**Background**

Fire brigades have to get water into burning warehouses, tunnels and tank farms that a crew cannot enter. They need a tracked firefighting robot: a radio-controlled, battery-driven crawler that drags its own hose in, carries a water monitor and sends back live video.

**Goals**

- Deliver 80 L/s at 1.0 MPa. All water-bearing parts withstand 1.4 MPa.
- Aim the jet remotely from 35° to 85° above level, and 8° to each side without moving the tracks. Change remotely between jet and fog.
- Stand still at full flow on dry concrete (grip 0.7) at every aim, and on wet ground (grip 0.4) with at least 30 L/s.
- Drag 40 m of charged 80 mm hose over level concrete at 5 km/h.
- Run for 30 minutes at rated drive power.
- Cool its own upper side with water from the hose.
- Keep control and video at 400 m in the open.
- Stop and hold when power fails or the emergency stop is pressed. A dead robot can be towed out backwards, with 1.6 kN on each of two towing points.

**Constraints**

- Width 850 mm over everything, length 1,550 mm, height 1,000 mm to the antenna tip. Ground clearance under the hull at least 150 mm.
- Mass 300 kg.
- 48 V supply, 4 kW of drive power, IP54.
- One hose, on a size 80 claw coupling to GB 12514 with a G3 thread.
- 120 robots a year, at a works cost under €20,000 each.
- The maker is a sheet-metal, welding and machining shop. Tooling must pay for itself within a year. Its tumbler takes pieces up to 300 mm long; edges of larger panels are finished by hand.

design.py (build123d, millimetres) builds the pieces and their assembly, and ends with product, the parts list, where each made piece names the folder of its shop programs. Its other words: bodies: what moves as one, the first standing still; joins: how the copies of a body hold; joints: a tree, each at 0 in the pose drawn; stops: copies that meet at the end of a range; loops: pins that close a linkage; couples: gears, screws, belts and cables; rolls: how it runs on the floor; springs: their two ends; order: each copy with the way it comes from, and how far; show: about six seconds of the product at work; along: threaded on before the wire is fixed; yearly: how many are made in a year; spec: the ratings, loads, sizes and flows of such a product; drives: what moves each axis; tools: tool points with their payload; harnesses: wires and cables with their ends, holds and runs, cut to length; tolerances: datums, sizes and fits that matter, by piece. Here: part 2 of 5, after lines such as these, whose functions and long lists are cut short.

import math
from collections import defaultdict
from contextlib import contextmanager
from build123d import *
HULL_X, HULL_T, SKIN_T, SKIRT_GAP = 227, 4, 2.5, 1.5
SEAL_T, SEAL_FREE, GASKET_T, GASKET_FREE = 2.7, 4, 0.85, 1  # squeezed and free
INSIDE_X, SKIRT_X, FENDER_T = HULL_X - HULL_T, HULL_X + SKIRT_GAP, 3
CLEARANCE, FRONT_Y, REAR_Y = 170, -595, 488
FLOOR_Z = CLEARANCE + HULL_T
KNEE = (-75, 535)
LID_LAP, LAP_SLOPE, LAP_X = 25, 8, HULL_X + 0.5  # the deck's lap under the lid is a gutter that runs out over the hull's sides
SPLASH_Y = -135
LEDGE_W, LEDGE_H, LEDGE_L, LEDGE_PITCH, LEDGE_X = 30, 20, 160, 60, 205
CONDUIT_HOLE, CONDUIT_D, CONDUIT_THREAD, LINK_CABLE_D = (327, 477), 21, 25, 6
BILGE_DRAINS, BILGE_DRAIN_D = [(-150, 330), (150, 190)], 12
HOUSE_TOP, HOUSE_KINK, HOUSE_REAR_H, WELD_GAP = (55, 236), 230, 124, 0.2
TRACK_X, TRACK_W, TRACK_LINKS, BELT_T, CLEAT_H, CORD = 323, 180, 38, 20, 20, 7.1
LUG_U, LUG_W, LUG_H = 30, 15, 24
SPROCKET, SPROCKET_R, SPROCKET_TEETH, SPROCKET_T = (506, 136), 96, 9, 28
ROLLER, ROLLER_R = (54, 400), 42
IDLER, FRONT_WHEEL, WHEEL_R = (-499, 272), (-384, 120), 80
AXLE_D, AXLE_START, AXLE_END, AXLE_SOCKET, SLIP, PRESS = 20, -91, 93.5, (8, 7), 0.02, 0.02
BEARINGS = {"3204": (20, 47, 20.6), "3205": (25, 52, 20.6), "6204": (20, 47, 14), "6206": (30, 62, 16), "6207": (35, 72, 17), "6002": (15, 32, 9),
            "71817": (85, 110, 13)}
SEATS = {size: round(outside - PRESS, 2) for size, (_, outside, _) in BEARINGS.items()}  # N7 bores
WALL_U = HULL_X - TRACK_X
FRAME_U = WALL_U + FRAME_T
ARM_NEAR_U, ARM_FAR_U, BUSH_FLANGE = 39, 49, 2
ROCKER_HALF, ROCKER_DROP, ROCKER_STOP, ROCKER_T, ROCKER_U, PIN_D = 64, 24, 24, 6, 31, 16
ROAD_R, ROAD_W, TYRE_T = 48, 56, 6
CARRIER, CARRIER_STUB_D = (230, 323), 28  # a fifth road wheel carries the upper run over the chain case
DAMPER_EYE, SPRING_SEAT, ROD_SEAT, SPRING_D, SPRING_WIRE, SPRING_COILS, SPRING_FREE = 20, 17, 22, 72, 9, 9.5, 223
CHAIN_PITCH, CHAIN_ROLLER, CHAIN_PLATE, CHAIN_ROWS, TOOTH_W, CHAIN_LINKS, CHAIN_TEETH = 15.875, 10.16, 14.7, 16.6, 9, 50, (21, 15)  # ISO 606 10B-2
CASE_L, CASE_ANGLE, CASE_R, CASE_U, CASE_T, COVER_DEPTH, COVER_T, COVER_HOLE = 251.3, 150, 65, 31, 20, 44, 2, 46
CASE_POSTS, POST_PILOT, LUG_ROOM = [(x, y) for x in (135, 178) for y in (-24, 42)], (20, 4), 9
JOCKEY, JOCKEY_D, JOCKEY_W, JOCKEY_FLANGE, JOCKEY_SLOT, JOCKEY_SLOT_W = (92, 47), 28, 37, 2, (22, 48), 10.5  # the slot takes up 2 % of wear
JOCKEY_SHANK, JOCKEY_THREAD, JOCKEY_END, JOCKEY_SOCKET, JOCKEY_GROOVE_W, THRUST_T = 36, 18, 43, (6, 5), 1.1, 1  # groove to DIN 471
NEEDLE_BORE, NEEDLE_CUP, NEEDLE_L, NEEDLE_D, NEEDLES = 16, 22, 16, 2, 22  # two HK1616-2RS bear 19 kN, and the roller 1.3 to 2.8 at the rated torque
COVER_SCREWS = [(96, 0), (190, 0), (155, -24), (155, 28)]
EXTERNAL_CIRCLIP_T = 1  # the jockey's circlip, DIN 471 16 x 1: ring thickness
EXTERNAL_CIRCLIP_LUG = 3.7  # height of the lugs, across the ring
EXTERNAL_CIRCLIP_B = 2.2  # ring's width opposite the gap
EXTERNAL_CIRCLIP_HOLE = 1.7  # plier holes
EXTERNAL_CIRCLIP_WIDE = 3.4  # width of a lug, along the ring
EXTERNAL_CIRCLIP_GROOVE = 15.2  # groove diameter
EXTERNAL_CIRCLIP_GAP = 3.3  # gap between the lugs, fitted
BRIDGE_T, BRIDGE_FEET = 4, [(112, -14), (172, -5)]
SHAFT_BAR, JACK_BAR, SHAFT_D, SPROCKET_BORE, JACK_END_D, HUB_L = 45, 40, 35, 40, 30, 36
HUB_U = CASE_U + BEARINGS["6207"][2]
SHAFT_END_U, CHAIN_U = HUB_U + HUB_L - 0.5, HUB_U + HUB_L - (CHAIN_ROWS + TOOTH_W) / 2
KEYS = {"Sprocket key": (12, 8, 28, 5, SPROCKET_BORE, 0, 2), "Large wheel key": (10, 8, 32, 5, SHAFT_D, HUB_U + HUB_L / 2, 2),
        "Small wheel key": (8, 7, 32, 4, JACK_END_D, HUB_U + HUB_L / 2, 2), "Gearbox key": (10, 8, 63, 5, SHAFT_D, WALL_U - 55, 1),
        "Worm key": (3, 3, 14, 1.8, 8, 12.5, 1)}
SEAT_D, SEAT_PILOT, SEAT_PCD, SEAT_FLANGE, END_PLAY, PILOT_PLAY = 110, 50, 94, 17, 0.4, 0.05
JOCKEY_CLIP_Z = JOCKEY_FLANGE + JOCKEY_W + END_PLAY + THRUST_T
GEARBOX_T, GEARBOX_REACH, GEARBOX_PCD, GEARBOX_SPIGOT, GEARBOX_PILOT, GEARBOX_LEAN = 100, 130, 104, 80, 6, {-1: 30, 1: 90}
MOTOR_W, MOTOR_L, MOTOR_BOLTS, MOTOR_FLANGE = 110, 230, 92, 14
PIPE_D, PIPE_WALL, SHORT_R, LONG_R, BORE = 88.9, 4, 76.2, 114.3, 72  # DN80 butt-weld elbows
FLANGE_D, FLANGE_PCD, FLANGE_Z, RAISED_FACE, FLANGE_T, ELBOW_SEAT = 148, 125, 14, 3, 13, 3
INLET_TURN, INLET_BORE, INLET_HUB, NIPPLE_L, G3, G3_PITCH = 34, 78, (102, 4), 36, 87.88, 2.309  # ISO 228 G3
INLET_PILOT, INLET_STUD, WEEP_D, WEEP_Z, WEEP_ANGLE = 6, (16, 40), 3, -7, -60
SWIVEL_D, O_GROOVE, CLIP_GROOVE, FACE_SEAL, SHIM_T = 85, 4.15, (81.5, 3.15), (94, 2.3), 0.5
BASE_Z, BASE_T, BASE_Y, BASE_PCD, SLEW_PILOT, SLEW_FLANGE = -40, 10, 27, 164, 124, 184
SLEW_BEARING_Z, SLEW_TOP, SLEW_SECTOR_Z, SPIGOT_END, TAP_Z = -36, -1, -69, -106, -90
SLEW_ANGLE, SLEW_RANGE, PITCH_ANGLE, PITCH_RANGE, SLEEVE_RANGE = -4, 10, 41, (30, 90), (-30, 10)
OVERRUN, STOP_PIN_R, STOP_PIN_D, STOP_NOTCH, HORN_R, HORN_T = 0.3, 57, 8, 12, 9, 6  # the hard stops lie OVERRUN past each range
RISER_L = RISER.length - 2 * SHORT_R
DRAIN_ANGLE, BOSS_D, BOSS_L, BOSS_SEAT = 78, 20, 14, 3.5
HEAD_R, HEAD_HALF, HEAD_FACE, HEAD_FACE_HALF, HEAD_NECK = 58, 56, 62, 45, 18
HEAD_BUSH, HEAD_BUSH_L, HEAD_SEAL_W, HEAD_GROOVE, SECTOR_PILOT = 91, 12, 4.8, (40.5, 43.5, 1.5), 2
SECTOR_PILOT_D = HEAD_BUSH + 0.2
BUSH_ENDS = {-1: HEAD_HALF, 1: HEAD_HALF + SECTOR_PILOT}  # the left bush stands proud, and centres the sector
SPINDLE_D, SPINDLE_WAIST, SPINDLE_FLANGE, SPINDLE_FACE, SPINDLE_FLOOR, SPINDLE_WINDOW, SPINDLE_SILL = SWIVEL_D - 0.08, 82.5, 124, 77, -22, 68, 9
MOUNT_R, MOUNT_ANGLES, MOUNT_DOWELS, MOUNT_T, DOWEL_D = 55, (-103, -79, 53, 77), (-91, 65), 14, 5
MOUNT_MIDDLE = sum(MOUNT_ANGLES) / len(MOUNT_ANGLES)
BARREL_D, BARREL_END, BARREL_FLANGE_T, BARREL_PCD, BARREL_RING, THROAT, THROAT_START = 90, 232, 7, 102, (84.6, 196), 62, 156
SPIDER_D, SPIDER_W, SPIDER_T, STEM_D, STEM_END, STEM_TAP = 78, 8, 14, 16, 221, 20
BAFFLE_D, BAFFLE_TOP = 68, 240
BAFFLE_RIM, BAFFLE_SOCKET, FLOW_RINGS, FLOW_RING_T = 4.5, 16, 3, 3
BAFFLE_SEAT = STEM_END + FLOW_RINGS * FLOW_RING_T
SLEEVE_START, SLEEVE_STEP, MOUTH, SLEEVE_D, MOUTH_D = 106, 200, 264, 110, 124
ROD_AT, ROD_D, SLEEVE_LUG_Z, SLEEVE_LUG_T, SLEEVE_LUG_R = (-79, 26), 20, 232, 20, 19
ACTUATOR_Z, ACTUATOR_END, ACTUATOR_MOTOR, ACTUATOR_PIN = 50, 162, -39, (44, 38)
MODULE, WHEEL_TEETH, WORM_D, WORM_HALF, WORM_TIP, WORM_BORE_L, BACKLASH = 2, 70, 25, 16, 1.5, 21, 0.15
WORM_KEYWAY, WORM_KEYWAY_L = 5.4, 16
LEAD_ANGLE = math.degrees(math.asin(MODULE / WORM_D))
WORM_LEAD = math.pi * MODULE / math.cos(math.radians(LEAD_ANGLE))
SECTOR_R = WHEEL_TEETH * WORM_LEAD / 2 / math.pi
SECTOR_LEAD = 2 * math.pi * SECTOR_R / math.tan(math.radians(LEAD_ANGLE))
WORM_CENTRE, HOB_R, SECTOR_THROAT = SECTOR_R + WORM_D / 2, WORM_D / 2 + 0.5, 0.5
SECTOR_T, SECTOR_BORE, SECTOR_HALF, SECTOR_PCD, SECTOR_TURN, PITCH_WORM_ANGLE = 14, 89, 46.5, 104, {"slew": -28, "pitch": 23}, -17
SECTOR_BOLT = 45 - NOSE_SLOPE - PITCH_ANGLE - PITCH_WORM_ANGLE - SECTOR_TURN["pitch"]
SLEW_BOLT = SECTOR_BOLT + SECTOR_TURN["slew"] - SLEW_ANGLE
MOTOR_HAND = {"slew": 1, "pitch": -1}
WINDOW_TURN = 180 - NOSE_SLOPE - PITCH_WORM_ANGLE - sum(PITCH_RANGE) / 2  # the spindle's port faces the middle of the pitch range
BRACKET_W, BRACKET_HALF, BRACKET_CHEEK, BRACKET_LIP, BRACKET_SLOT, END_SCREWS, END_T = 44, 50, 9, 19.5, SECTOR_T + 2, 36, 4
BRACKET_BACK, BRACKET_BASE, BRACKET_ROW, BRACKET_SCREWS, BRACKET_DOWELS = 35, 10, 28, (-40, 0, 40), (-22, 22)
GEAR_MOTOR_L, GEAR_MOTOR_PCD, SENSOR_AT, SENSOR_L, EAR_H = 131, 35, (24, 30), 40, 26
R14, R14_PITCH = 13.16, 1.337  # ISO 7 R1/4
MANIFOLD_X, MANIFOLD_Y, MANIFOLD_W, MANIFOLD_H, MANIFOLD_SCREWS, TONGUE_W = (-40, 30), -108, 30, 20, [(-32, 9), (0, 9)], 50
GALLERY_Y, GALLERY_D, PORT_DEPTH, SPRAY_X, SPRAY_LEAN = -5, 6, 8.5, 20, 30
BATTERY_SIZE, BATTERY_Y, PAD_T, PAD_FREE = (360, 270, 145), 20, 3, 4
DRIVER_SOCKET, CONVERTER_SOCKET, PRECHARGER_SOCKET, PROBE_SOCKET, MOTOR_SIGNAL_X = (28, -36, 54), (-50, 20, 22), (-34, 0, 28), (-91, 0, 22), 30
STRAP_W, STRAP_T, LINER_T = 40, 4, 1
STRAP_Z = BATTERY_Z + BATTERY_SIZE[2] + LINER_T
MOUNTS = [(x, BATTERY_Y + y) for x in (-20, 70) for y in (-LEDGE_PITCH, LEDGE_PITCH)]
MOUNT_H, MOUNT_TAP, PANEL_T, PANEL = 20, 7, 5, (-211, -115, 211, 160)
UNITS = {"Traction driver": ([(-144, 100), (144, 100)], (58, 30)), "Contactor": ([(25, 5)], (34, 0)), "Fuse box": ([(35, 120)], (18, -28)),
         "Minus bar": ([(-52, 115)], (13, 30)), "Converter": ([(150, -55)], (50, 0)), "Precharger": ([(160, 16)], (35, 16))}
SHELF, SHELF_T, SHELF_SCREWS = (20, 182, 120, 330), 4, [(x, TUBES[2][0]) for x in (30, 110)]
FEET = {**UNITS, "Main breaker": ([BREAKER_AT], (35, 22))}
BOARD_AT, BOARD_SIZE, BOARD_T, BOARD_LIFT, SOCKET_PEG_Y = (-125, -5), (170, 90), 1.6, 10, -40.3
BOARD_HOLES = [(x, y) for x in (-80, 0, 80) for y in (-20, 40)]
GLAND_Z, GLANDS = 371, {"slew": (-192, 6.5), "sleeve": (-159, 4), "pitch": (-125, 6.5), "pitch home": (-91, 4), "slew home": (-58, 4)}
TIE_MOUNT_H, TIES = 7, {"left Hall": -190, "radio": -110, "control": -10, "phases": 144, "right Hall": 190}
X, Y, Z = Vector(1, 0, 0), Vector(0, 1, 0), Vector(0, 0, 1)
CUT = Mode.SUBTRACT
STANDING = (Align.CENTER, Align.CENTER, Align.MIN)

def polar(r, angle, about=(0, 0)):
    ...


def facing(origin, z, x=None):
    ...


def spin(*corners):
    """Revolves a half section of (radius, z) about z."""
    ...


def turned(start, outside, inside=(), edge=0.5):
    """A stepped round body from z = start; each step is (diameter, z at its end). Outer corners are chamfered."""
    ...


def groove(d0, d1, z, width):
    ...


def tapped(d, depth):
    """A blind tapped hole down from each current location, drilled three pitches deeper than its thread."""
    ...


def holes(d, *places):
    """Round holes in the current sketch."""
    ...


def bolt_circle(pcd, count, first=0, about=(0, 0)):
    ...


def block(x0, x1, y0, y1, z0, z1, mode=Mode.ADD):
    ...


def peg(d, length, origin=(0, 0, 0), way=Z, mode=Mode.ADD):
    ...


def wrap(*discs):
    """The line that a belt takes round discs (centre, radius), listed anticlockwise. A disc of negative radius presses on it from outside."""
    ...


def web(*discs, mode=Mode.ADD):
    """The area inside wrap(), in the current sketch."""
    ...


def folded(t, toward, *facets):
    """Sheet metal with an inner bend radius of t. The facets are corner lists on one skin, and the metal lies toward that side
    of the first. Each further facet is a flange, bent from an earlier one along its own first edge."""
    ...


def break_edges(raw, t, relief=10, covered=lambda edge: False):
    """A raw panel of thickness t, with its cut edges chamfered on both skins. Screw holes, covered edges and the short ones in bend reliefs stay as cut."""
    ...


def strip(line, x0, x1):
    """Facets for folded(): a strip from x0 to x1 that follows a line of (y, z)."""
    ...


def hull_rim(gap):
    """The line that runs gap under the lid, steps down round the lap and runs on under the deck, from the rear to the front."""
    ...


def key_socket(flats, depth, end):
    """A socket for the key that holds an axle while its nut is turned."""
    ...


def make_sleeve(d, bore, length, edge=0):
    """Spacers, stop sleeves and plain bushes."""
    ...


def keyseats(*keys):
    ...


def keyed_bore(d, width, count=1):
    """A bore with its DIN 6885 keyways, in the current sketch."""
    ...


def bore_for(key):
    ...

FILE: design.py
def make_sprocket():
    with BuildPart() as sprocket:
        with BuildSketch():
            Circle(SPROCKET_R)
            with PolarLocations(0, SPROCKET_TEETH, 180):
                web(((SPROCKET_R - 10, 0), 16), ((SPROCKET_R + 11, 0), 6))
            holes(40, *bolt_circle(116, 6, 30))
            bore_for("Sprocket key")
        extrude(amount=SPROCKET_T / 2, both=True)
    return sprocket.part


def make_sprocket_shaft():
    with BuildPart() as shaft:
        turned(FRAME_U + 3, [(SHAFT_D + PRESS, FRAME_U + CASE_T), (SHAFT_BAR, -SPROCKET_T / 2), (SPROCKET_BORE - SLIP, SPROCKET_T / 2 - 0.5),
                             (SHAFT_D - SLIP, SHAFT_END_U)])
        keyseats("Sprocket key", "Large wheel key")
        with Locations((0, 0, SHAFT_END_U)):
            tapped(10, 20)
    return shaft.part


def make_jackshaft():
    with BuildPart() as shaft:
        turned(WALL_U - GEARBOX_T, [(SHAFT_D - SLIP, WALL_U + 1), (JACK_BAR, HUB_U - BEARINGS["6206"][2]), (JACK_END_D - SLIP, SHAFT_END_U)])
        keyseats("Gearbox key", "Small wheel key")
        with Locations((0, 0, SHAFT_END_U)):
            tapped(10, 20)
    return shaft.part


def make_bearing_housing():
    """The sprocket shaft's inner bearing floats in it."""
    with BuildPart() as housing:
        turned(-6, [(SEAT_PILOT, 0), (SEAT_D, SEAT_FLANGE), (80, CASE_T)], [(0, 1.5), (63, 3 - END_PLAY), (BEARINGS["6207"][1] + SLIP, CASE_T)])
        with PolarLocations(SEAT_PCD / 2, 4):
            Hole(4.5)
    return housing.part


CASE_BEARINGS = {"6207": (0, 0), "6206": (CASE_L, 0)}
# On the chain case: x runs along the track's upper run, and all that lies toward -y is the guide lugs' way
UPPER_RUN = math.degrees(math.atan2(ROLLER[1] - SPROCKET[1], ROLLER[0] - SPROCKET[0]) + math.asin((SPROCKET_R - ROLLER_R) / math.dist(SPROCKET, ROLLER)))
LUG_WAY = Rot(0, 0, UPPER_RUN - CASE_ANGLE) * Pos(0, LUG_H + LUG_ROOM - SPROCKET_R)


def make_left_case_plate():
    with BuildPart() as plate:
        with BuildSketch():
            web(((0, 0), CASE_R), ((CASE_L, 0), CASE_R))
            web(*[((JOCKEY[0], y), JOCKEY_SLOT_W / 2) for y in JOCKEY_SLOT], mode=CUT)
            for size, at in CASE_BEARINGS.items():
                holes(BEARINGS[size][1] - 9, at)
        extrude(amount=CASE_T)
        for size, at in CASE_BEARINGS.items():
            peg(SEATS[size], HUB_U - CASE_U, at, mode=CUT)
        with Locations(LUG_WAY):
            block(-CASE_R, CASE_L + CASE_R, -CASE_R, 0, 0, HUB_U - CASE_U, CUT)
        with Locations(*CASE_POSTS):
            Hole(POST_PILOT[0] / 2, POST_PILOT[1])
        with Locations(*[(*p, CASE_T) for p in CASE_POSTS]):
            CounterBoreHole(5.5, 9, 6)
        with Locations(*BRIDGE_FEET):
            Hole(2.75)
    return plate.part


def make_right_case_plate():
    with BuildPart() as plate:
        mirror(make_left_case_plate(), Plane.XZ)
    return plate.part


def make_jockey_stud(stock=0):
    with BuildPart() as stud:
        turned(-JOCKEY_SHANK, [(10, 0), (JOCKEY_D, JOCKEY_FLANGE), (NEEDLE_BORE + stock, JOCKEY_END)])
        groove(EXTERNAL_CIRCLIP_GROOVE, JOCKEY_D, JOCKEY_CLIP_Z, JOCKEY_GROOVE_W)
        key_socket(*JOCKEY_SOCKET, JOCKEY_END)
    return stud.part


def make_jockey_roller(stock=0):
    return make_sleeve(JOCKEY_D + stock, NEEDLE_CUP - PRESS - stock, JOCKEY_W, 0.5)


def make_cover_bridge():
    """It takes the cover's screws, and leaves the chain room to pass under them."""
    with BuildPart() as bridge:
        with BuildSketch():
            web(*[(at, 8) for at in (COVER_SCREWS[0], BRIDGE_FEET[0], COVER_SCREWS[2], COVER_SCREWS[1], COVER_SCREWS[3])])
            holes(5, *COVER_SCREWS, *BRIDGE_FEET)
        extrude(amount=BRIDGE_T / 2, both=True)
    return bridge.part


def make_cover_face(raw=False):
    with BuildPart() as face:
        with BuildSketch():
            web(((0, 0), CASE_R), ((CASE_L, 0), CASE_R))
            holes(COVER_HOLE, (0, 0), (CASE_L, 0))
            holes(5.5, *COVER_SCREWS)
            with Locations((CASE_L / 2, 7 - CASE_R)):
                SlotOverall(110, 2.5, mode=CUT)  # oiling slit
        extrude(amount=COVER_T / 2, both=True)
    return face.part if raw else break_edges(face.part, COVER_T, relief=0)


def make_cover_band():
    with BuildPart() as band:
        with BuildSketch():
            web(((0, 0), CASE_R), ((CASE_L, 0), CASE_R))
            web(((0, 0), CASE_R - COVER_T), ((CASE_L, 0), CASE_R - COVER_T), mode=CUT)
            split(bisect_by=Plane.YZ.offset(CASE_L / 2 - WELD_GAP), keep=Keep.BOTTOM)
        extrude(amount=COVER_DEPTH)
    return band.part


# ---------------------------------------------------------------- monitor

def bracket_holes(turn):
    """The tapped and the reamed holes for a worm housing, in the current sketch."""
    with Locations(Rot(0, 0, turn)):
        for d, row in ((6, BRACKET_SCREWS), (DOWEL_D, BRACKET_DOWELS)):
            holes(d, *[(WORM_CENTRE + BRACKET_ROW, y) for y in row])


def make_monitor_plate():
    with BuildPart() as plate:
        with BuildSketch():
            with Locations((0, BASE_Y)):
                RectangleRounded(2 * INSIDE_X - 4, LEDGE_L, 5)
            with Locations((0, WORM_CENTRE)):
                RectangleRounded(2 * BRACKET_HALF + 4, 2 * BRACKET_BACK + 6, 5)
            Circle(SLEW_FLANGE / 2)
            with Locations((MANIFOLD_X[0] + TONGUE_W / 2, MANIFOLD_Y + MANIFOLD_W / 2)):  # tongue for the manifold
                RectangleRounded(TONGUE_W, 2 * MANIFOLD_W, 5)
            with Locations((0, MANIFOLD_Y)):
                holes(4, *MANIFOLD_SCREWS)
            holes(SLEW_PILOT + PILOT_PLAY, (0, 0))
            holes(10, *bolt_circle(BASE_PCD, 4, 45))
            holes(11, *[(x * LEDGE_X, BASE_Y + y * LEDGE_PITCH) for x in (-1, 1) for y in (-1, 1)])
            bracket_holes(90)
        extrude(amount=BASE_T)
    return plate.part


def weep_hole():
    """What passes the slew seal runs out here, above the bearings."""
    peg(WEEP_D, FLANGE_D / 2, (0, 0, WEEP_Z), (*polar(1, WEEP_ANGLE), 0), CUT)


def make_slew_housing():
    top = BASE_Z + BASE_T
    with BuildPart() as housing:
        turned(BASE_Z, [(SLEW_PILOT, top), (SLEW_FLANGE, top + 10), (FLANGE_D - 4, SLEW_TOP)], [(104, SLEW_BEARING_Z), (SEATS["71817"], SLEW_TOP)])
        with PolarLocations(BASE_PCD / 2, 4, 45):
            Hole(5.5)
        with Locations((0, 0, SLEW_TOP)), PolarLocations(FLANGE_PCD / 2, 6, 30):
            tapped(8, 19)
        weep_hole()
    return housing.part


SHIM_Z = SLEW_BEARING_Z + 2 * BEARINGS["71817"][2]
SLEW_CLIP_Z, SPIGOT_TOP = SHIM_Z + SHIM_T, FLANGE_Z - 7


def make_seal_flange():
    with BuildPart() as flange:
        turned(SHIM_Z, [(109.9, SLEW_TOP), (FLANGE_D, FLANGE_Z - RAISED_FACE), (FLANGE_D - 8, FLANGE_Z)],
               [(103, SHIM_Z + 5), (SWIVEL_D + 0.2, FLANGE_Z - FACE_SEAL[1]), (FACE_SEAL[0], FLANGE_Z)], 1)
        with PolarLocations(FLANGE_PCD / 2, 6, 30):
            Hole(4.5)
        weep_hole()
    return flange.part


def make_inlet_flange():
    """Its pilot centres it, and shuts the O-ring in."""
    with BuildPart() as flange:
        turned(-INLET_PILOT, [(SWIVEL_D + 0.1, 0), (FLANGE_D, FLANGE_T), (INLET_HUB[0], FLANGE_T + INLET_HUB[1])],
               [(INLET_BORE, ELBOW_SEAT), (PIPE_D + 1.6, FLANGE_T), (PIPE_D + 3, FLANGE_T + INLET_HUB[1])], 1)
        with PolarLocations(FLANGE_PCD / 2, 6):
            Hole(4.5)
    return flange.part


def make_inlet_nipple():
    with BuildPart() as nipple:
        turned(0, [(PIPE_D, 8), (G3, NIPPLE_L)], [(78, NIPPLE_L)], 1)
        groove(84, PIPE_D, 8, 6)
    return nipple.part


def make_slew_spigot():
    with BuildPart() as spigot:
        turned(SPIGOT_END, [(PIPE_D, SPIGOT_END + 6), (96, SLEW_SECTOR_Z - 10), (2 * HEAD_R, SLEW_SECTOR_Z), (SECTOR_BORE - 0.05, SLEW_BEARING_Z),
                            (SWIVEL_D + PRESS, SPIGOT_TOP)], [(BORE, SPIGOT_TOP)], 1)
        groove(CLIP_GROOVE[0], PIPE_D, SLEW_CLIP_Z, CLIP_GROOVE[1])
        groove(SWIVEL_D - 4.8, PIPE_D, SLEW_TOP, O_GROOVE)
        with Locations((0, 0, SLEW_SECTOR_Z)), PolarLocations(SECTOR_PCD / 2, 4, SLEW_BOLT):
            Hole(3, 10)
        with Locations(*TAPS.values()):
            Hole(R14 / 2, 16)
    return spigot.part


TAPS = {"spray": facing((-48, 0, TAP_Z), -X, -Y), "gauge": facing((48, 0, TAP_Z), X, Y)}
DRAIN = Pos(SHORT_R, 0, 0) * Rot(0, DRAIN_ANGLE - 90, 0) * Pos(0, 0, SHORT_R + PIPE_D / 2 - BOSS_SEAT)  # on the first elbow, at the foot of the water way


def make_drain_boss():
    with BuildPart() as boss:
        turned(0, [(BOSS_D, BOSS_L)])
        Hole(R14 / 2)
    return boss.part


def make_slew_stop():
    """Its two horns meet the ends of the worm housing."""
    meets = Vector(WORM_CENTRE - BRACKET_W / 2 - HORN_R, BRACKET_HALF - BRACKET_CHEEK / 2)
    x, y, _ = meets.rotate(Axis.Z, SLEW_RANGE + OVERRUN)
    with BuildPart() as stop:
        with BuildSketch():
            for way in (-1, 1):
                web(((0, 0), HEAD_R + 1), ((x, way * y), HORN_R))
            holes(SECTOR_BORE + 0.3, (0, 0))
            holes(6.4, *bolt_circle(SECTOR_PCD, 4, SLEW_BOLT))
        extrude(amount=HORN_T)
    return stop.part


def make_riser_pipe():
    return make_sleeve(PIPE_D, PIPE_D - 2 * PIPE_WALL, RISER_L)


def make_spindle_blank():
    with BuildPart() as blank:
        turned(-HEAD_HALF - 10, [(SPINDLE_D, HEAD_HALF + SECTOR_T + 0.3), (SPINDLE_FLANGE, SPINDLE_FACE)],
               [(0, -BORE / 2), (50, SPINDLE_FLOOR), (BORE, SHORT_R), (PIPE_D + 0.4, SPINDLE_FACE)], 1)
        groove(CLIP_GROOVE[0], SWIVEL_D, -HEAD_HALF - 0.1 - CLIP_GROOVE[1], CLIP_GROOVE[1])
    return blank.part


def spindle_reliefs():
    """The O-rings pass the edges of the circlip groove and of the port untouched, and climb back on ramps of 20 degrees."""
    r, waist, port = SPINDLE_D / 2, SPINDLE_WAIST / 2, SPINDLE_WINDOW / 2 + 1
    ramp = (r - waist) / math.tan(math.radians(20))
    return [[(r, -HEAD_HALF - 2.5), (waist, -HEAD_HALF - 1), (waist, -HEAD_HALF - 0.2), (r, ramp - HEAD_HALF - 0.2)],
            [(r, -port - ramp), (waist, -port), (waist, port), (r, port + ramp)]]


def stop_notch_ends():
    """The angles on the spindle between which the notch for the sector's stop pin is milled."""
    beyond = OVERRUN - math.degrees((STOP_NOTCH - STOP_PIN_D) / 2 / STOP_PIN_R)
    low, high = [SECTOR_TURN["pitch"] + PITCH_ANGLE - end - WINDOW_TURN for end in PITCH_RANGE]
    return high - beyond, low + beyond


def make_pitch_spindle():
    first, last = stop_notch_ends()
    with BuildPart() as reliefs:
        for corners in spindle_reliefs():
            spin(*corners, (HEAD_R, corners[-1][1]), (HEAD_R, corners[0][1]))
    with BuildPart() as spindle:
        add(make_spindle_blank())
        add(reliefs.part, mode=CUT)
        block(SPINDLE_SILL, HEAD_R, -HEAD_R, HEAD_R, -SPINDLE_WINDOW / 2, SPINDLE_WINDOW / 2, CUT)
        with BuildSketch(Plane.XY.offset(SPINDLE_FACE)):
            SlotArc(Edge.make_circle(STOP_PIN_R, start_angle=first, end_angle=last), STOP_NOTCH)
            with Locations(Rot(0, 0, first), Rot(0, 0, last)), Locations((STOP_PIN_R + STOP_NOTCH / 2, 0)):
                Rectangle(STOP_NOTCH, STOP_NOTCH)
            for d, angles in ((6, MOUNT_ANGLES), (DOWEL_D, MOUNT_DOWELS)):
                with Locations(*[polar(MOUNT_R, angle - WINDOW_TURN) for angle in angles]):
                    Circle(d / 2)
        extrude(amount=-10, mode=CUT)
    return spindle.part


MOUNT_REBATE = (WORM_CENTRE - BRACKET_W / 2 - 0.5, HEAD_HALF + (SECTOR_T + BRACKET_W) / 2 - SPINDLE_FACE)  # from x, and how deep


def make_pitch_mount():
    row, (shoulder, depth) = WORM_CENTRE + BRACKET_ROW, MOUNT_REBATE
    with BuildPart() as mount:
        with BuildSketch():
            web((polar(MOUNT_R, MOUNT_ANGLES[0]), 11), (polar(MOUNT_R + 3, MOUNT_ANGLES[1]), 12), ((row, BRACKET_SCREWS[0]), 9),
                ((row, BRACKET_SCREWS[-1]), 9), (polar(MOUNT_R + 10, MOUNT_ANGLES[2]), 14), (polar(MOUNT_R, MOUNT_ANGLES[3]), 11))
            web((polar(1, MOUNT_MIDDLE), PIPE_D / 2 + 4.5), (polar(-30, MOUNT_MIDDLE), PIPE_D / 2 + 4.5), mode=CUT)  # straddles the elbow and its weld
            holes(6.6, *[polar(MOUNT_R, angle) for angle in MOUNT_ANGLES])
            holes(DOWEL_D, *[polar(MOUNT_R, angle) for angle in MOUNT_DOWELS])
            bracket_holes(0)
        extrude(amount=MOUNT_T)
        block(shoulder, 2 * row, -row, row, 0, depth, CUT)
    return mount.part


def make_sector_blank():
    tip = SECTOR_R + MODULE
    with BuildPart() as blank:
        with BuildSketch():
            with BuildLine():
                ThreePointArc(polar(tip, -SECTOR_HALF), (tip, 0), polar(tip, SECTOR_HALF))
                ThreePointArc(polar(HEAD_R, SECTOR_HALF + 36), (-HEAD_R, 0), polar(HEAD_R, -SECTOR_HALF - 36))
                for way in (-1, 1):
                    Line(polar(tip, way * SECTOR_HALF), polar(HEAD_R, way * (SECTOR_HALF + 36)))
            make_face()
            holes(SECTOR_BORE, (0, 0))  # laps the head's bush, and holds it in against the water
            holes(STOP_PIN_D, (STOP_PIN_R, 0))
        extrude(amount=SECTOR_T)
        peg(SECTOR_PILOT_D, SECTOR_PILOT, mode=CUT)
        with Locations((0, 0, SECTOR_T)), PolarLocations(SECTOR_PCD / 2, 4, SECTOR_BOLT):
            CounterBoreHole(3.2, 5.25, 7)
    return blank.part


def throat_half(rise):
    """How far from the middle of the face the tooth gaps have risen so much, as they wrap the worm."""
    return math.sqrt(HOB_R ** 2 - (HOB_R - rise) ** 2)


def make_worm_sector():
    pressure = math.atan(math.tan(math.radians(20)) / math.cos(math.radians(LEAD_ANGLE)))
    base, tip, step = SECTOR_R * math.cos(pressure), SECTOR_R + MODULE + 0.2, 360 / WHEEL_TEETH

    def flank(r, z, rise, way):  # a point on the involute side of a tooth gap
        roll, width = math.acos(base / r), WORM_LEAD / 2 + BACKLASH - 2 * rise * math.tan(pressure)
        half = width / 2 / SECTOR_R + math.tan(roll) - roll - math.tan(pressure) + pressure
        return polar(r, way * math.degrees(half) + 360 * (z - SECTOR_T / 2) / SECTOR_LEAD)
    throat = [(SECTOR_T / 2 + way * throat_half(rise), rise) for rise in (SECTOR_THROAT / 4, SECTOR_THROAT) for way in (-1, 1)]
    with BuildPart() as gap:
        for z, rise in sorted([(0, SECTOR_THROAT), (SECTOR_T / 2, 0), (SECTOR_T, SECTOR_THROAT), *throat]):
            root = SECTOR_R - 1.25 * MODULE + rise
            with BuildSketch(Plane.XY.offset(z)):
                with BuildLine():
                    for way in (-1, 1):
                        ThreePointArc(*[flank(r, z, rise, way) for r in (root, (root + tip) / 2, tip)])
                    for r in (root, tip):
                        Line(flank(r, z, rise, -1), flank(r, z, rise, 1))
                make_face()
        loft(ruled=True)
    with BuildPart() as sector:
        add(make_sector_blank())
        with Locations(*[Rot(0, 0, (k + 0.5) * step) for k in range(-10, 10)]):
            add(gap.part, mode=CUT)
    return sector.part


def make_worm_blank(stock=0):
    neck, journal = BRACKET_HALF - BRACKET_CHEEK, BEARINGS["6002"][0] - SLIP + stock
    with BuildPart() as blank:
        turned(-BRACKET_HALF, [(journal, -neck), (18, -WORM_HALF), (WORM_D + 2 * MODULE, WORM_HALF), (18, neck), (journal, BRACKET_HALF)])
        with BuildPart(mode=CUT):
            spin((0, BRACKET_HALF), (4, BRACKET_HALF), (4, BRACKET_HALF - WORM_BORE_L), (0, BRACKET_HALF - WORM_BORE_L - 2.4))
        half = KEYS["Worm key"][0] / 2
        block(0, WORM_KEYWAY, -half, half, BRACKET_HALF - WORM_KEYWAY_L, BRACKET_HALF, CUT)
    return blank.part


def make_worm():
    root, depth = WORM_D / 2 - 1.25 * MODULE, 2.25 * MODULE + 0.3
    flare = WORM_TIP / 2 + depth * math.tan(math.radians(20))
    with BuildPart() as turn:
        with BuildSketch(Plane.XZ):
            Polygon((root, -WORM_TIP / 2), (root + depth, -flare), (root + depth, flare), (root, WORM_TIP / 2), align=None)
        sweep(path=Edge.make_helix(WORM_LEAD, WORM_LEAD, root), is_frenet=True)
    with BuildPart() as worm:
        add(make_worm_blank())
        for k in range(-3, 3):
            with Locations((0, 0, k * WORM_LEAD)):
                add(turn.part, mode=CUT)
    return worm.part


NIPPLE = facing((0, -BRACKET_W / 2, 0), -Y)
SLOT_HALF = BRACKET_HALF - BRACKET_CHEEK - BRACKET_SLOT / 2 - 0.5


def make_worm_housing():
    """The worm lies along z in grease, the sector enters by a slot toward +x, and the mounting face is toward +y."""
    half, gap = BRACKET_W / 2, BRACKET_HALF - BRACKET_CHEEK
    with BuildPart() as housing:
        Box(BRACKET_W, BRACKET_W, 2 * BRACKET_HALF)
        block(-BRACKET_BACK, 0, half - BRACKET_BASE, half, -BRACKET_HALF, BRACKET_HALF)
        block(BRACKET_LIP, half, -half, half, -gap, gap, CUT)
        Hole(SEATS["6002"] / 2)
        with BuildSketch(Plane.YZ):
            SlotCenterToCenter(2 * SLOT_HALF, BRACKET_SLOT, rotation=90)
        extrude(amount=half, mode=CUT)
        for z in (-BRACKET_HALF, BRACKET_HALF):
            with Locations(facing((0, 0, z), Z * z, X)), GridLocations(END_SCREWS, END_SCREWS, 2, 2):
                tapped(4, BRACKET_CHEEK)
        for d, row in ((6.6, BRACKET_SCREWS), (DOWEL_D, BRACKET_DOWELS)):
            for z in row:
                peg(d, half, (-BRACKET_ROW, 0, z), Y, CUT)
        with Locations(NIPPLE):
            Hole(3, half / 2)
    return housing.part


def make_bearing_plate():
    with BuildPart() as plate:
        with BuildSketch():
            RectangleRounded(BRACKET_W, BRACKET_W, 2)
            holes(26, (0, 0))
            with GridLocations(END_SCREWS, END_SCREWS, 2, 2):
                Circle(2.25, mode=CUT)
        extrude(amount=END_T)
    return plate.part


def make_motor_plate(axis):
    """Its ear takes the home switch. The other side stays open over the housing's screws."""
    half, hand, (x, z) = BRACKET_W / 2, MOTOR_HAND[axis], (SENSOR_AT[0], SENSOR_AT[1] - BRACKET_HALF)
    ear = [(-half, 0), (half, 0), (half, -8), (x + 11, -8), (x + 11, z + 8), (x + 2, z - 9), (x - 11, z - 9), (-half, -16)]
    with BuildPart() as plate:
        folded(END_T, Z, [(-half, -EAR_H, 0), (half, -EAR_H, 0), (half, half, 0), (-half, half, 0)], [(hand * u, -EAR_H, v) for u, v in ear])
        Hole(12.6, 2 * END_T)
        with GridLocations(END_SCREWS, END_SCREWS, 2, 2):
            Hole(2.25, 2 * END_T)
        with PolarLocations(GEAR_MOTOR_PCD / 2, 4, 45), Locations(Rot(180, 0, 0)):
            CounterSinkHole(2.15, 4.48, END_T, 90)
        peg(8.4, END_T, (hand * x, -EAR_H, z), -Y, CUT)
    return plate.part


def make_slew_motor_plate():
    return make_motor_plate("slew")


def make_pitch_motor_plate():
    return make_motor_plate("pitch")


def head_outline():
    return wrap(((0, 0), HEAD_R), ((HEAD_FACE_HALF, HEAD_FACE - 2), 2), ((-HEAD_FACE_HALF, HEAD_FACE - 2), 2))

def make_nozzle_head():
    """The pitch axis is x, and the jet leaves along z."""
    with BuildPart() as head:
        with BuildSketch(Plane.YZ):
            add(Face(head_outline()))
            holes(SWIVEL_D + 0.5, (0, 0))
        extrude(amount=HEAD_HALF, both=True)
        for way in (-1, 1):
            peg(HEAD_BUSH, HEAD_BUSH_L + HEAD_SEAL_W, (way * BUSH_ENDS[way], 0, 0), X * -way, CUT)
        peg(BORE, HEAD_FACE, mode=CUT)
        groove(2 * HEAD_R, 4 * HEAD_R, HEAD_FACE - HEAD_NECK, HEAD_NECK)
        groove(2 * HEAD_GROOVE[0], 2 * HEAD_GROOVE[1], HEAD_FACE - HEAD_GROOVE[2], HEAD_GROOVE[2])
        with Locations((0, 0, HEAD_FACE)), PolarLocations(BARREL_PCD / 2, 4, 45):
            tapped(6, 13)
        with Locations(Plane.YZ.offset(HEAD_HALF)), PolarLocations(SECTOR_PCD / 2, 4, 45):
            tapped(6, 11)
        with Locations(facing((-HEAD_HALF, *ACTUATOR_PIN), -X)):
            tapped(6, 17)
    return head.part


def make_head_bush():
    return make_sleeve(HEAD_BUSH + 0.06, SWIVEL_D + 0.04, HEAD_BUSH_L, 0.3)


def make_barrel():
    r, flange = BARREL_D / 2 - 0.1, HEAD_FACE + BARREL_FLANGE_T
    with BuildPart() as barrel:
        spin((SPIDER_D / 2 + 0.15, HEAD_FACE), (HEAD_R - 1, HEAD_FACE), (HEAD_R, HEAD_FACE + 1), (HEAD_R, flange - 1), (HEAD_R - 1, flange), (r, flange),
             (r, BARREL_END - 2), (r - 1, BARREL_END), (r - 3, BARREL_END), (THROAT / 2, BARREL_END - 11), (THROAT / 2, THROAT_START),
             (BORE / 2, THROAT_START - 32), (BORE / 2, HEAD_FACE + SPIDER_T), (SPIDER_D / 2 + 0.15, HEAD_FACE + SPIDER_T))
        groove(BARREL_RING[0], BARREL_D, BARREL_RING[1], O_GROOVE)
        with PolarLocations(BARREL_PCD / 2, 4, 45):
            Hole(3.2)
    return barrel.part


def make_spider():
    with BuildPart() as spider:
        with BuildSketch():
            with PolarLocations(SPIDER_D / 4, 4):
                Rectangle(SPIDER_D / 2 + 2, SPIDER_W)
            Circle(SPIDER_D / 2, mode=Mode.INTERSECT)
            Circle(13)
            holes(10.3, (0, 0))
        extrude(amount=SPIDER_T)
    return spider.part


def make_stem():
    with BuildPart() as stem:
        turned(HEAD_FACE + SPIDER_T, [(STEM_D, STEM_END)])
        with Locations((0, 0, STEM_END), facing((0, 0, HEAD_FACE + SPIDER_T), -Z)):
            tapped(10, STEM_TAP)
    return stem.part


def make_baffle():
    r, socket, foot = BAFFLE_D / 2, STEM_D / 2 + 0.1, BAFFLE_SEAT - BAFFLE_SOCKET
    with BuildPart() as baffle:
        spin((socket, foot), (10, foot), (12, BAFFLE_SEAT - 7), (r, BAFFLE_TOP - BAFFLE_RIM), (r, BAFFLE_TOP - 1), (r - 1, BAFFLE_TOP),
             (5.25, BAFFLE_TOP), (5.25, BAFFLE_SEAT), (socket, BAFFLE_SEAT))
    return baffle.part


def make_pattern_sleeve():
    with BuildPart() as sleeve:
        turned(SLEEVE_START, [(SLEEVE_D, SLEEVE_STEP), (MOUTH_D, MOUTH)], [(BARREL_D, BAFFLE_TOP + 6), (MOUTH_D - 22, MOUTH)], 2)
    return sleeve.part


def make_sleeve_lug():
    """The rod passes at the origin, and the sleeve lies toward -x."""
    reach = math.hypot(*ROD_AT)
    with BuildPart() as lug:
        with BuildSketch():
            web(((0, 0), SLEEVE_LUG_R), ((-40, 0), SLEEVE_LUG_R + 12))
            holes(MOUTH_D + 0.2, (-reach, 0))
            holes(ROD_D + 0.25, (0, 0))
        extrude(amount=SLEEVE_LUG_T)
        peg(6, SLEEVE_LUG_R, (0, 0, SLEEVE_LUG_T / 2), X, CUT)
    return lug.part


MANIFOLD_FEED = facing((MANIFOLD_X[0], GALLERY_Y, 0), -X, -Z)
SPRAY_PORTS = [Pos(x, GALLERY_Y, MANIFOLD_H / 2) for x in (-SPRAY_X, SPRAY_X)]


def make_manifold():
    with BuildPart() as manifold:
        block(*MANIFOLD_X, -MANIFOLD_W / 2, MANIFOLD_W / 2, -MANIFOLD_H / 2, MANIFOLD_H / 2)
        with Locations(MANIFOLD_FEED):
            Hole(GALLERY_D / 2, SPRAY_X - MANIFOLD_X[0])
        with Locations(MANIFOLD_FEED, *SPRAY_PORTS):
            tapped(R14, PORT_DEPTH)
        with Locations(*MANIFOLD_SCREWS):
            Hole(2.25)
    return manifold.part


# ---------------------------------------------------------------- battery and electronics bay

def make_battery_tray():
    x, y = BATTERY_SIZE[0] / 2, BATTERY_SIZE[1] / 2 + 0.5
    with BuildPart() as tray:
        folded(SKIN_T, -Y, *strip([(-y, 25), (-y, SKIN_T), (y, SKIN_T), (y, 25)], -x, x))
    return tray.part


def make_battery_pad():
    with BuildPart() as pad:
        with BuildSketch():
            RectangleRounded(BATTERY_SIZE[0] - 10, BATTERY_SIZE[1] - 10, 10)
            RectangleRounded(BATTERY_SIZE[0] - 90, BATTERY_SIZE[1] - 90, 10, mode=CUT)
        extrude(amount=PAD_FREE)
    return pad.part


def make_battery_strap():
    """It lies along y, and is turned across the hull."""
    y, foot, end = BATTERY_SIZE[0] / 2 + 0.5, FLOOR_Z + LEDGE_H, INSIDE_X - 3
    with BuildPart() as strap:
        folded(STRAP_T, Z, *strip([(-end, foot), (-y, foot), (-y, STRAP_Z), (y, STRAP_Z), (y, foot), (end, foot)], -STRAP_W / 2, STRAP_W / 2))
        with Locations((0, -LEDGE_X, foot), (0, LEDGE_X, foot)):
            Hole(5.5, 2 * STRAP_T)
        with Locations(*[facing((0, x, STRAP_Z), -Z) for x, _ in MOUNTS[::2]]):
            CounterSinkHole(2.65, 5.6, 2 * STRAP_T, 90)
    return strap.part


def unit_screws(name):
    middles, (dx, dy) = FEET[name]
    return [(x + way * dx, y + way * dy) for x, y in middles for way in (-1, 1)]


def make_electronics_plate():
    x0, y0, x1, y1 = PANEL
    with BuildPart() as plate:
        with BuildSketch():
            with Locations(((x0 + x1) / 2, (y0 + y1) / 2)):
                RectangleRounded(x1 - x0, y1 - y0, 8)
            holes(5.5, *MOUNTS)
            holes(5, *[place for name in UNITS for place in unit_screws(name)])
            with Locations(BOARD_AT):
                holes(3, *BOARD_HOLES)
        extrude(amount=-PANEL_T)
    return plate.part


def make_breaker_shelf():
    x0, y0, x1, y1 = SHELF
    with BuildPart() as shelf:
        with BuildSketch():
            with Locations(((x0 + x1) / 2, (y0 + y1) / 2)):
                RectangleRounded(x1 - x0, y1 - y0, 8)
            holes(5.5, *SHELF_SCREWS)
            holes(5, *unit_screws("Main breaker"))
        extrude(amount=-SHELF_T)
    return shelf.part


def make_controller_board():
    with BuildPart() as board:
        with BuildSketch():
            Rectangle(*BOARD_SIZE)
            holes(3.2, *BOARD_HOLES)
            holes(3, *[(x - BOARD_AT[0], SOCKET_PEG_Y) for x, _ in GLANDS.values()])
        extrude(amount=BOARD_T)
    return board.part


# ---------------------------------------------------------------- standard parts

SCREW_KINDS = {"Cap screw": "ISO4762", "Button screw": "ISO7380", "Countersunk screw": "ISO10642", "Hex bolt": "ISO4017", "Set screw": "ISO4026"}
CAP_HEADS = {3: (5.5, 2.5), 4: (7, 3), 5: (8.5, 4), 6: (10, 5), 8: (13, 6), 10: (16, 8)}  # head, key
BUTTON_HEADS = {3: (5.7, 2), 4: (7.6, 2.5), 5: (9.5, 3), 6: (10.5, 4), 8: (14, 5), 10: (17.5, 6)}
HEX_HEADS = {10: (16, 6.4), 16: (24, 10)}  # across flats, height


def hexagon(flats, z0, z1, mode=Mode.ADD):
    with BuildSketch(Plane.XY.offset(z0)) as outline:
        RegularPolygon(flats / 2, 6, major_radius=False)
    extrude(outline.sketch, amount=z1 - z0, mode=mode)


def make_screw(name):
    kind, size = name.split(" M")
    d, length = map(int, size.split("x"))
    r = d / 2
    with BuildPart() as screw:
        spin((0, -length), (0.85 * r, -length), (r, 0.15 * r - length), (r, 0), (0, 0))
        if kind == "Cap screw":
            head, key = CAP_HEADS[d]
            spin((0, 0), (head / 2, 0), (head / 2, 0.9 * d), (head / 2 - 0.1 * d, d), (0, d))
            hexagon(key, 0.45 * d, d, CUT)
        elif kind == "Button screw":
            head, key = BUTTON_HEADS[d]
            with BuildSketch(Plane.XZ):
                with BuildLine():
                    Polyline((0.37 * d, 0.55 * d), (0, 0.55 * d), (0, 0), (head / 2, 0), (head / 2, 0.08 * d))
                    RadiusArc((0.37 * d, 0.55 * d), (head / 2, 0.08 * d), 1.1 * d)
                make_face()
            revolve(axis=Axis.Z)
            hexagon(key, 0.22 * d, d, CUT)
        elif kind == "Countersunk screw":
            spin((0, -0.62 * d), (r, -0.62 * d), (1.12 * d, 0), (0, 0))
            hexagon(BUTTON_HEADS[d][1], -0.44 * d, 0, CUT)
        elif kind == "Hex bolt":
            hexagon(HEX_HEADS[d][0], 0, HEX_HEADS[d][1])
        else:
            hexagon(r, -0.4 * d, 0, CUT)
    return screw.part


def make_nut(d, flats, height, collar=0, flange=0):
    with BuildPart() as nut:
        hexagon(flats, 0, height)
        if flange:
            peg(flange, max(1, 0.15 * d))
        if collar:
            spin((0, height), (0.47 * flats, height), (0.4 * flats, collar), (0, collar))
        Hole(d / 2)
    return nut.part


def make_standoff(d, flats, length, stud, depth):
    with BuildPart() as standoff:
        hexagon(flats, 0, length)
        peg(d, stud, way=-Z)
        peg(d, depth, (0, 0, length), -Z, CUT)
    return standoff.part


def make_inner_ring(name):
    bore, outside, width = BEARINGS[name]
    land = bore + 0.3 * (outside - bore)
    with BuildPart() as ring:
        turned(0, [(land, width)], [(bore, width)], 0.3)
        groove(land - 3, land, 0.3 * width - 0.05, 0.4 * width + 0.1)  # raceway
    return ring.part


def make_outer_ring(name):
    """With the balls and seals."""
    bore, outside, width = BEARINGS[name]
    inside = bore + 0.3 * (outside - bore) + 0.1
    with BuildPart() as ring:
        turned(0, [(outside, width)], [(inside, 0.3 * width), (inside - 3, 0.7 * width), (inside, width)], 0.3)
        for z in (0, width - 0.5):
            groove(bore, outside - 0.3 * (outside - bore), z, 0.5)
    return ring.part


def make_needle_cup():
    with BuildPart() as cup:
        turned(0, [(NEEDLE_CUP, NEEDLE_L)], [(NEEDLE_BORE + 0.1, NEEDLE_L)], 0.5)  # with its two lip seals
        groove(NEEDLE_BORE, NEEDLE_BORE + 2 * NEEDLE_D, 3, NEEDLE_L - 6)
    return cup.part


def make_needle_cage():
    middle = NEEDLE_BORE + NEEDLE_D
    with BuildPart() as cage:
        turned(3.1, [(middle + 1, NEEDLE_L - 3.1)], [(middle - 0.8, NEEDLE_L - 3.1)], 0)
        with PolarLocations(middle / 2, NEEDLES):
            peg(NEEDLE_D - SLIP, NEEDLE_L - 7.4, (0, 0, 3.7))
    return cage.part


def make_flanged_bush(bore, d, length):
    with BuildPart() as bush:
        turned(-length, [(d + 2 * PRESS, 0), (bore + 10, BUSH_FLANGE)], [(bore, BUSH_FLANGE)], 0.3)
    return bush.part


def make_circlip(outside, inside, t):
    with BuildPart() as clip:
        turned(0, [(outside, t)], [(inside, t)], 0)
        block(-4, 4, -outside, 0, 0, t, CUT)
        with Locations(*[(x, -math.sqrt(((outside + inside) / 4) ** 2 - x * x)) for x in (-7, 7)]):
            Hole(1.25)
    return clip.part


def make_external_circlip_ring():
    inner = EXTERNAL_CIRCLIP_GROOVE / 2  # it sits on the groove's floor
    across = EXTERNAL_CIRCLIP_GAP / 2 + EXTERNAL_CIRCLIP_WIDE / 2  # from the middle to a plier hole
    with BuildPart() as ring:
        with BuildSketch() as flat:
            with Locations((0, 0.2 * EXTERNAL_CIRCLIP_B)):
                Circle(inner + 0.8 * EXTERNAL_CIRCLIP_B)  # off centre: the ring thins towards its lugs
            with Locations((-across, -0.6 * inner), (across, -0.6 * inner)):
                Rectangle(EXTERNAL_CIRCLIP_WIDE, inner + EXTERNAL_CIRCLIP_LUG, align=(Align.CENTER, Align.MAX))
            Circle(inner + EXTERNAL_CIRCLIP_LUG, mode=Mode.INTERSECT)
            Circle(inner, mode=Mode.SUBTRACT)
            Rectangle(EXTERNAL_CIRCLIP_GAP, inner + 2 * EXTERNAL_CIRCLIP_LUG, align=(Align.CENTER, Align.MAX), mode=Mode.SUBTRACT)
            fillet(flat.vertices(), 0.15 * EXTERNAL_CIRCLIP_B)
            down = math.sqrt((inner + EXTERNAL_CIRCLIP_LUG - EXTERNAL_CIRCLIP_HOLE) ** 2 - across**2)
            with Locations((-across, -down), (across, -down)):
                Circle(EXTERNAL_CIRCLIP_HOLE / 2, mode=Mode.SUBTRACT)  # for the pliers
        extrude(amount=EXTERNAL_CIRCLIP_T)
    return ring.part


def make_o_ring(bore, cord):
    with BuildPart() as ring:
        Torus((bore + cord) / 2, cord / 2)
    return ring.part


def make_key(name):
    width, height, length, *_ = KEYS[name]
    with BuildPart() as key:
        Box(length, width, height, align=STANDING)
    return key.part


def make_tow_eye():
    with BuildPart() as eye:
        turned(-20.5, [(12, 0), (30, 10)])
        with Locations(Plane.XZ.shift_origin((0, 0, 27))):
            Torus(21, 6)
    return eye.part


def make_elbow(radius):
    """Butt-weld elbow: in along z, out along x."""
    with BuildPart() as elbow:
        with BuildSketch(Plane.XY.rotated((0, 0, 180))):
            Circle(PIPE_D / 2)
            holes(PIPE_D - 2 * PIPE_WALL, (0, 0))
        revolve(axis=Axis((radius, 0, 0), Y), revolution_arc=90)
    return elbow.part


def make_drain_elbow():
    with BuildPart() as elbow:
        add(make_elbow(SHORT_R))
        with Locations(DRAIN):
            Hole(BOSS_D / 2 + 0.05, 2 * PIPE_WALL)
    return elbow.part


def make_elbow_fitting():
    with BuildPart() as fitting:
        turned(-8, [(R14, 0), (15, 15)])
        peg(12, 20, (0, 0, 8), X)
        peg(5, 20, (0, 0, 8), X, CUT)
        peg(6, 19, (0, 0, -8), Z, CUT)
    return fitting.part


def make_spray_head():
    """The jet rises along z, strikes the tongue, and leaves as a flat fan that leans toward +y."""
    with BuildPart() as head:
        turned(-7, [(R14, 0), (11, 18)], [(5, 5), (1.5, 10), (0, 18)])
        hexagon(14, 0, 5)
        peg(5, 5, mode=CUT)
        with BuildSketch(Plane.YZ):
            Polygon((-1, 9), (9, 9), polar(20, 90 - SPRAY_LEAN, (-1, 11)), (-1, 11), align=None)
        extrude(amount=7, both=True, mode=CUT)
    return head.part


def make_drain_valve():
    with BuildPart() as valve:
        turned(-8, [(R14, 0), (12, 38)], [(6, 10), (0, 20), (6, 38)])
        hexagon(19, 0, 30)
    return valve.part


def make_gland(cable):
    with BuildPart() as gland:
        turned(-8, [(16, 0), (15, 7), (19, 22)], edge=1)
        hexagon(19, 0, 4)
        Hole(cable / 2 + 0.1)
    return gland.part


def make_conduit_gland():
    with BuildPart() as gland:
        turned(-11, [(CONDUIT_THREAD, 0), (29, 16)], edge=1)
        hexagon(30, 0, 5)
        peg(CONDUIT_D + 0.2, 21, (0, 0, -5), mode=CUT)
        Hole(LINK_CABLE_D / 2 + 0.1)  # the insert seals on the cable and takes its pull
    return gland.part


def make_bilge_drain():
    with BuildPart() as drain:
        turned(-2.5, [(BILGE_DRAIN_D + 8, 0), (BILGE_DRAIN_D, HULL_T), (BILGE_DRAIN_D + 3, HULL_T + 1)], [(0, -1.5), (7, HULL_T + 1)], 0.3)
    return drain.part


def make_grease_nipple():
    with BuildPart() as nipple:
        turned(-5, [(6, 0), (4.5, 6), (6.5, 10)], edge=0.8)
        hexagon(7, 0, 3)
    return nipple.part


def make_dowel(d, length):
    with BuildPart() as dowel:
        turned(0, [(d, length)], edge=0.1 * d)
    return dowel.part


def make_inlet_stud():
    with BuildPart() as stud:
        turned(-INLET_STUD[0], [(8, INLET_STUD[1])], edge=0.6)
    return stud.part


def make_blind_nut():
    with BuildPart() as nut:
        add(make_nut(5, 8, 7, flange=15.5))
        peg(7.5, 1.5, (0, 0, 7))
    return nut.part


def make_skirt_shim():
    with BuildPart() as shim:
        with BuildSketch():
            with Locations((-4, 0)):
                RectangleRounded(25, 25, 2)
            web(((0, 0), 4.5), ((10, 0), 4.5), mode=CUT)
        extrude(amount=SKIRT_GAP)
    return shim.part


def make_deck_seal():
    with BuildPart() as seal:
        with BuildSketch(Plane.YZ):
            Polygon(*hull_rim(SEAL_T), *hull_rim(SEAL_T - SEAL_FREE)[::-1], align=None)
        extrude(amount=HULL_X, both=True)
        for front, rear in ((FRONT_Y - 1, SPLASH_Y), (SPLASH_Y + HULL_T, REAR_Y - HULL_T)):
            block(-INSIDE_X, INSIDE_X, front, rear, 0, 2 * KNEE[1], CUT)
    return seal.part


def make_lap_seal():
    with BuildPart() as seal:
        block(-HULL_X, HULL_X, LID_LAP - 1 - SEAL_FREE, LID_LAP - 1, -SEAL_FREE, 0)  # its ends butt against the steps of the deck seal
    return seal.part


def make_strap_liner():
    with BuildPart() as liner:
        Box(BATTERY_SIZE[0] - 20, STRAP_W, LINER_T, align=STANDING)
    return liner.part


def make_rubber_mount():
    with BuildPart() as mount:
        turned(0, [(20, MOUNT_H)], [(5, MOUNT_TAP), (0, MOUNT_H - MOUNT_TAP), (5, MOUNT_H)], 0)
    return mount.part


def make_bumper():
    with BuildPart() as bumper:
        Cone(12.5, 10, MOUNT_H + 0.5, align=STANDING)
    return bumper.part


def make_tie_mount():
    with BuildPart() as mount:
        block(-12.5, 12.5, -12.5, 12.5, 0, 2)
        block(-4, 4, -5, 5, 2, TIE_MOUNT_H)
        block(-4, 4, -3, 3, 2, TIE_MOUNT_H - 2, CUT)
    return mount.part


# ---------------------------------------------------------------- bought units

def track_line(out):
    return wrap(*[(centre, r + out) for centre, r in ((SPROCKET, SPROCKET_R), (CARRIER, ROAD_R), (ROLLER, ROLLER_R), (IDLER, WHEEL_R), (FRONT_WHEEL, WHEEL_R))])


def tapered(*levels):
    """A block that rises along y through levels of (y, length along x, width along z)."""
    for plane, k, mode in ((Plane.XY, 1, Mode.ADD), (Plane.ZY, 2, Mode.INTERSECT)):
        with BuildSketch(plane) as side:
            Polygon(*[(way * level[k] / 2, level[0]) for way in (1, -1) for level in levels[::way]], align=None)
        extrude(side.sketch, amount=TRACK_W, both=True, mode=mode)


def make_track():
    """Rubber on steel cords and cross bars. At each link x runs along the cords and y points inward."""
    cords, half, back = track_line(CORD), TRACK_W / 2, CORD - BELT_T
    stations = [facing(cords.position_at(k / TRACK_LINKS / 2), Z, cords.tangent_at(k / TRACK_LINKS / 2)) for k in range(2 * TRACK_LINKS)]
    with BuildPart() as cleat:
        tapered((back + 3, 30, TRACK_W - 1), (back - 9, 20, TRACK_W - 6), (back - CLEAT_H + 2, 14, TRACK_W - 50))
        block(-16, 16, back - CLEAT_H, back + 4, -17, 17)
    with BuildPart() as lug:
        tapered((CORD - 2, 28, LUG_W), (CORD + LUG_H, 7, LUG_W - 7))
    with BuildPart() as track:
        with BuildSketch():
            add(Face(track_line(BELT_T)))
            add(Face(track_line(0)), mode=CUT)
        extrude(amount=half, both=True)
        with Locations(*stations[1::2]):
            add(cleat.part)
            with Locations((0, 0, -LUG_U - LUG_W / 2), (0, 0, LUG_U + LUG_W / 2)):
                add(lug.part)
        with Locations(*stations[::2]):
            Box(33, 2 * BELT_T, SPROCKET_T + 3, mode=CUT)  # windows for the sprocket's teeth
        block(IDLER[0], 2 * SPROCKET[0], -CLEAT_H, 0, -half, half, CUT)  # the cleats flatten on the floor
    return track.part


def chain_radius(teeth):
    return CHAIN_PITCH / 2 / math.sin(math.pi / teeth)


def make_chain_wheel(teeth, key):
    r, face, hub = chain_radius(teeth), HUB_L - CHAIN_ROWS - TOOTH_W, KEYS[key][4] + 20
    with BuildPart() as wheel:
        turned(0, [(hub, face), (2 * r + 7, face + TOOTH_W), (2 * r - CHAIN_PLATE - 4, HUB_L - TOOTH_W), (2 * r + 7, HUB_L)], edge=1)
        with BuildSketch():
            Circle(r + 10)
            with PolarLocations(r, teeth):
                web(((0, 0), CHAIN_ROLLER / 2 + 0.15), ((5, 0), CHAIN_ROLLER / 2 + 2.4), mode=CUT)
            bore_for(key)
        extrude(amount=HUB_L, mode=Mode.INTERSECT)
    return wheel.part


def chain_line():
    return wrap(*[(at, teeth * CHAIN_PITCH / 2 / math.pi) for at, teeth in zip(CASE_BEARINGS.values(), CHAIN_TEETH)], (JOCKEY, -(JOCKEY_D + CHAIN_PLATE) / 2 - 0.7))


def chain_pins():
    line = chain_line()
    first = line.param_at_point((-CHAIN_TEETH[0] * CHAIN_PITCH / 2 / math.pi, 0))
    pins = [line.position_at((first + k / CHAIN_LINKS) % 1) for k in range(CHAIN_LINKS)]
    for at, teeth in zip(CASE_BEARINGS.values(), CHAIN_TEETH):  # the rollers ride on the pitch circles
        pins = [(pin - at).normalized() * max((pin - at).length, chain_radius(teeth)) + at for pin in pins]
    return pins


def make_chain():
    pins = chain_pins()
    links = [facing((a + b) / 2, Z, b - a) for a, b in zip(pins, pins[1:] + pins[:1])]
    inside, t = 10, (CHAIN_ROWS - 10) / 4
    with BuildPart() as chain:
        for z, first in ((0, 1), (t, 0), (2 * t + inside, 0), (3 * t + inside, 1)):
            with BuildSketch(Plane.XY.offset(z)):
                with Locations(*links[first::2]):
                    SlotCenterToCenter(CHAIN_PITCH, CHAIN_PLATE - first)
            extrude(amount=t)
        with Locations(*pins):
            Cylinder(2.54, CHAIN_ROWS + 1.5, align=STANDING)
            peg(CHAIN_ROLLER, inside, (0, 0, 2 * t))
        mirror(about=Plane.XY)
    return chain.part


# The gearbox's wheels and journals at their pitch diameters: diameter, from z, to z
GEARS = {"output": [(116, -76, -50)], "layshaft": [(20, -88, -12), (28.8, -78, -48), (95.6, -42, -26)], "input": [(19.2, -45, -22), (26, -22, -14)]}
LAYSHAFT_X = 72.5


def gears(shaft):
    for d, z0, z1 in GEARS[shaft]:
        peg(d, z1 - z0, (0, 0, z0))


def make_gearbox_case():
    with BuildPart() as case:
        with BuildSketch():
            Circle(62)
            with Locations((GEARBOX_REACH / 2 + 28, 0)):
                RectangleRounded(GEARBOX_REACH + 56, 112, 10)
        extrude(amount=-GEARBOX_T)
        with Locations((95, 0, -GEARBOX_T / 2)), GridLocations(36, 112, 3, 2):
            Box(28, 8, GEARBOX_T - 36, mode=CUT)  # pockets between the ribs
        peg(GEARBOX_SPIGOT, HULL_T + GEARBOX_PILOT)
        Hole(24.05)
        for x, steps in zip((0, LAYSHAFT_X, GEARBOX_REACH), GEARS.values()):
            for d, z0, z1 in steps:
                peg(d + 0.1, z1 - z0 + 0.2, (x, 0, z0 - 0.1), mode=CUT)
        with PolarLocations(GEARBOX_PCD / 2, 6, 30):
            Hole(5, 22)
        with Locations((GEARBOX_REACH, 0, -GEARBOX_T)):
            Hole(47.5, 6)
            Hole(17.05, 56)
            with GridLocations(MOTOR_BOLTS, MOTOR_BOLTS, 2, 2):
                Hole(4, 18)
    return case.part


def make_gearbox_output():
    with BuildPart() as hollow:
        peg(48, GEARBOX_T + HULL_T + 1, (0, 0, -GEARBOX_T))
        gears("output")
        with BuildSketch():
            Circle(GEARBOX_REACH)
            bore_for("Gearbox key")
        extrude(amount=GEARBOX_T, both=True, mode=Mode.INTERSECT)
    return hollow.part


def make_gearbox_layshaft():
    with BuildPart() as layshaft:
        gears("layshaft")
    return layshaft.part


def make_gearbox_input():
    with BuildPart() as hub:
        with BuildSketch(Plane.XY.offset(8 - GEARBOX_T)):
            Circle(17)
            keyed_bore(19, 6)
        extrude(amount=47.9)
        gears("input")
    return hub.part


def make_traction_motor():
    """The flange lies on z = 0; the brake and the leads are at the far end."""
    with BuildPart() as motor:
        with BuildSketch():
            RectangleRounded(MOTOR_W, MOTOR_W, 8)
            with GridLocations(MOTOR_BOLTS, MOTOR_BOLTS, 2, 2):
                Circle(4.5, mode=CUT)
        extrude(amount=MOTOR_FLANGE)
        with BuildSketch() as frame:
            Rectangle(MOTOR_W, MOTOR_W)
            chamfer(frame.vertices(), 29)
            with PolarLocations(MOTOR_W / 2, 4), GridLocations(0, 10, 1, 5):
                Rectangle(8, 5, mode=CUT)
        extrude(amount=165)
        turned(-5, [(94.95, 0), (100, MOTOR_L - 8)], edge=1)
        peg(28, MOTOR_L)
        peg(14, MOTOR_L, (MOTOR_SIGNAL_X, 0, 0))
        with Locations(facing((0, 0, MOTOR_L - 30), (*polar(1, 15), 0))):  # the brake's hand release, under the rear lid
            peg(7, 80)
            peg(13, 14, (0, 0, 66))
        Hole(12.55, 200)
        peg(51, 120.2, (0, 0, 29.9), mode=CUT)
    return motor.part


def make_traction_rotor():
    with BuildPart() as rotor:
        turned(-50, [(18.98, -6), (25, 30), (50, 150), (25, 199)])
        block(6, 12, -3, 3, -45, -12)
    return rotor.part


def damper_eye(z):
    with Locations(facing((0, 0, z), X)):
        Cylinder(13, DAMPER_EYE)
        Cylinder(PIN_D / 2, DAMPER_EYE, mode=CUT)
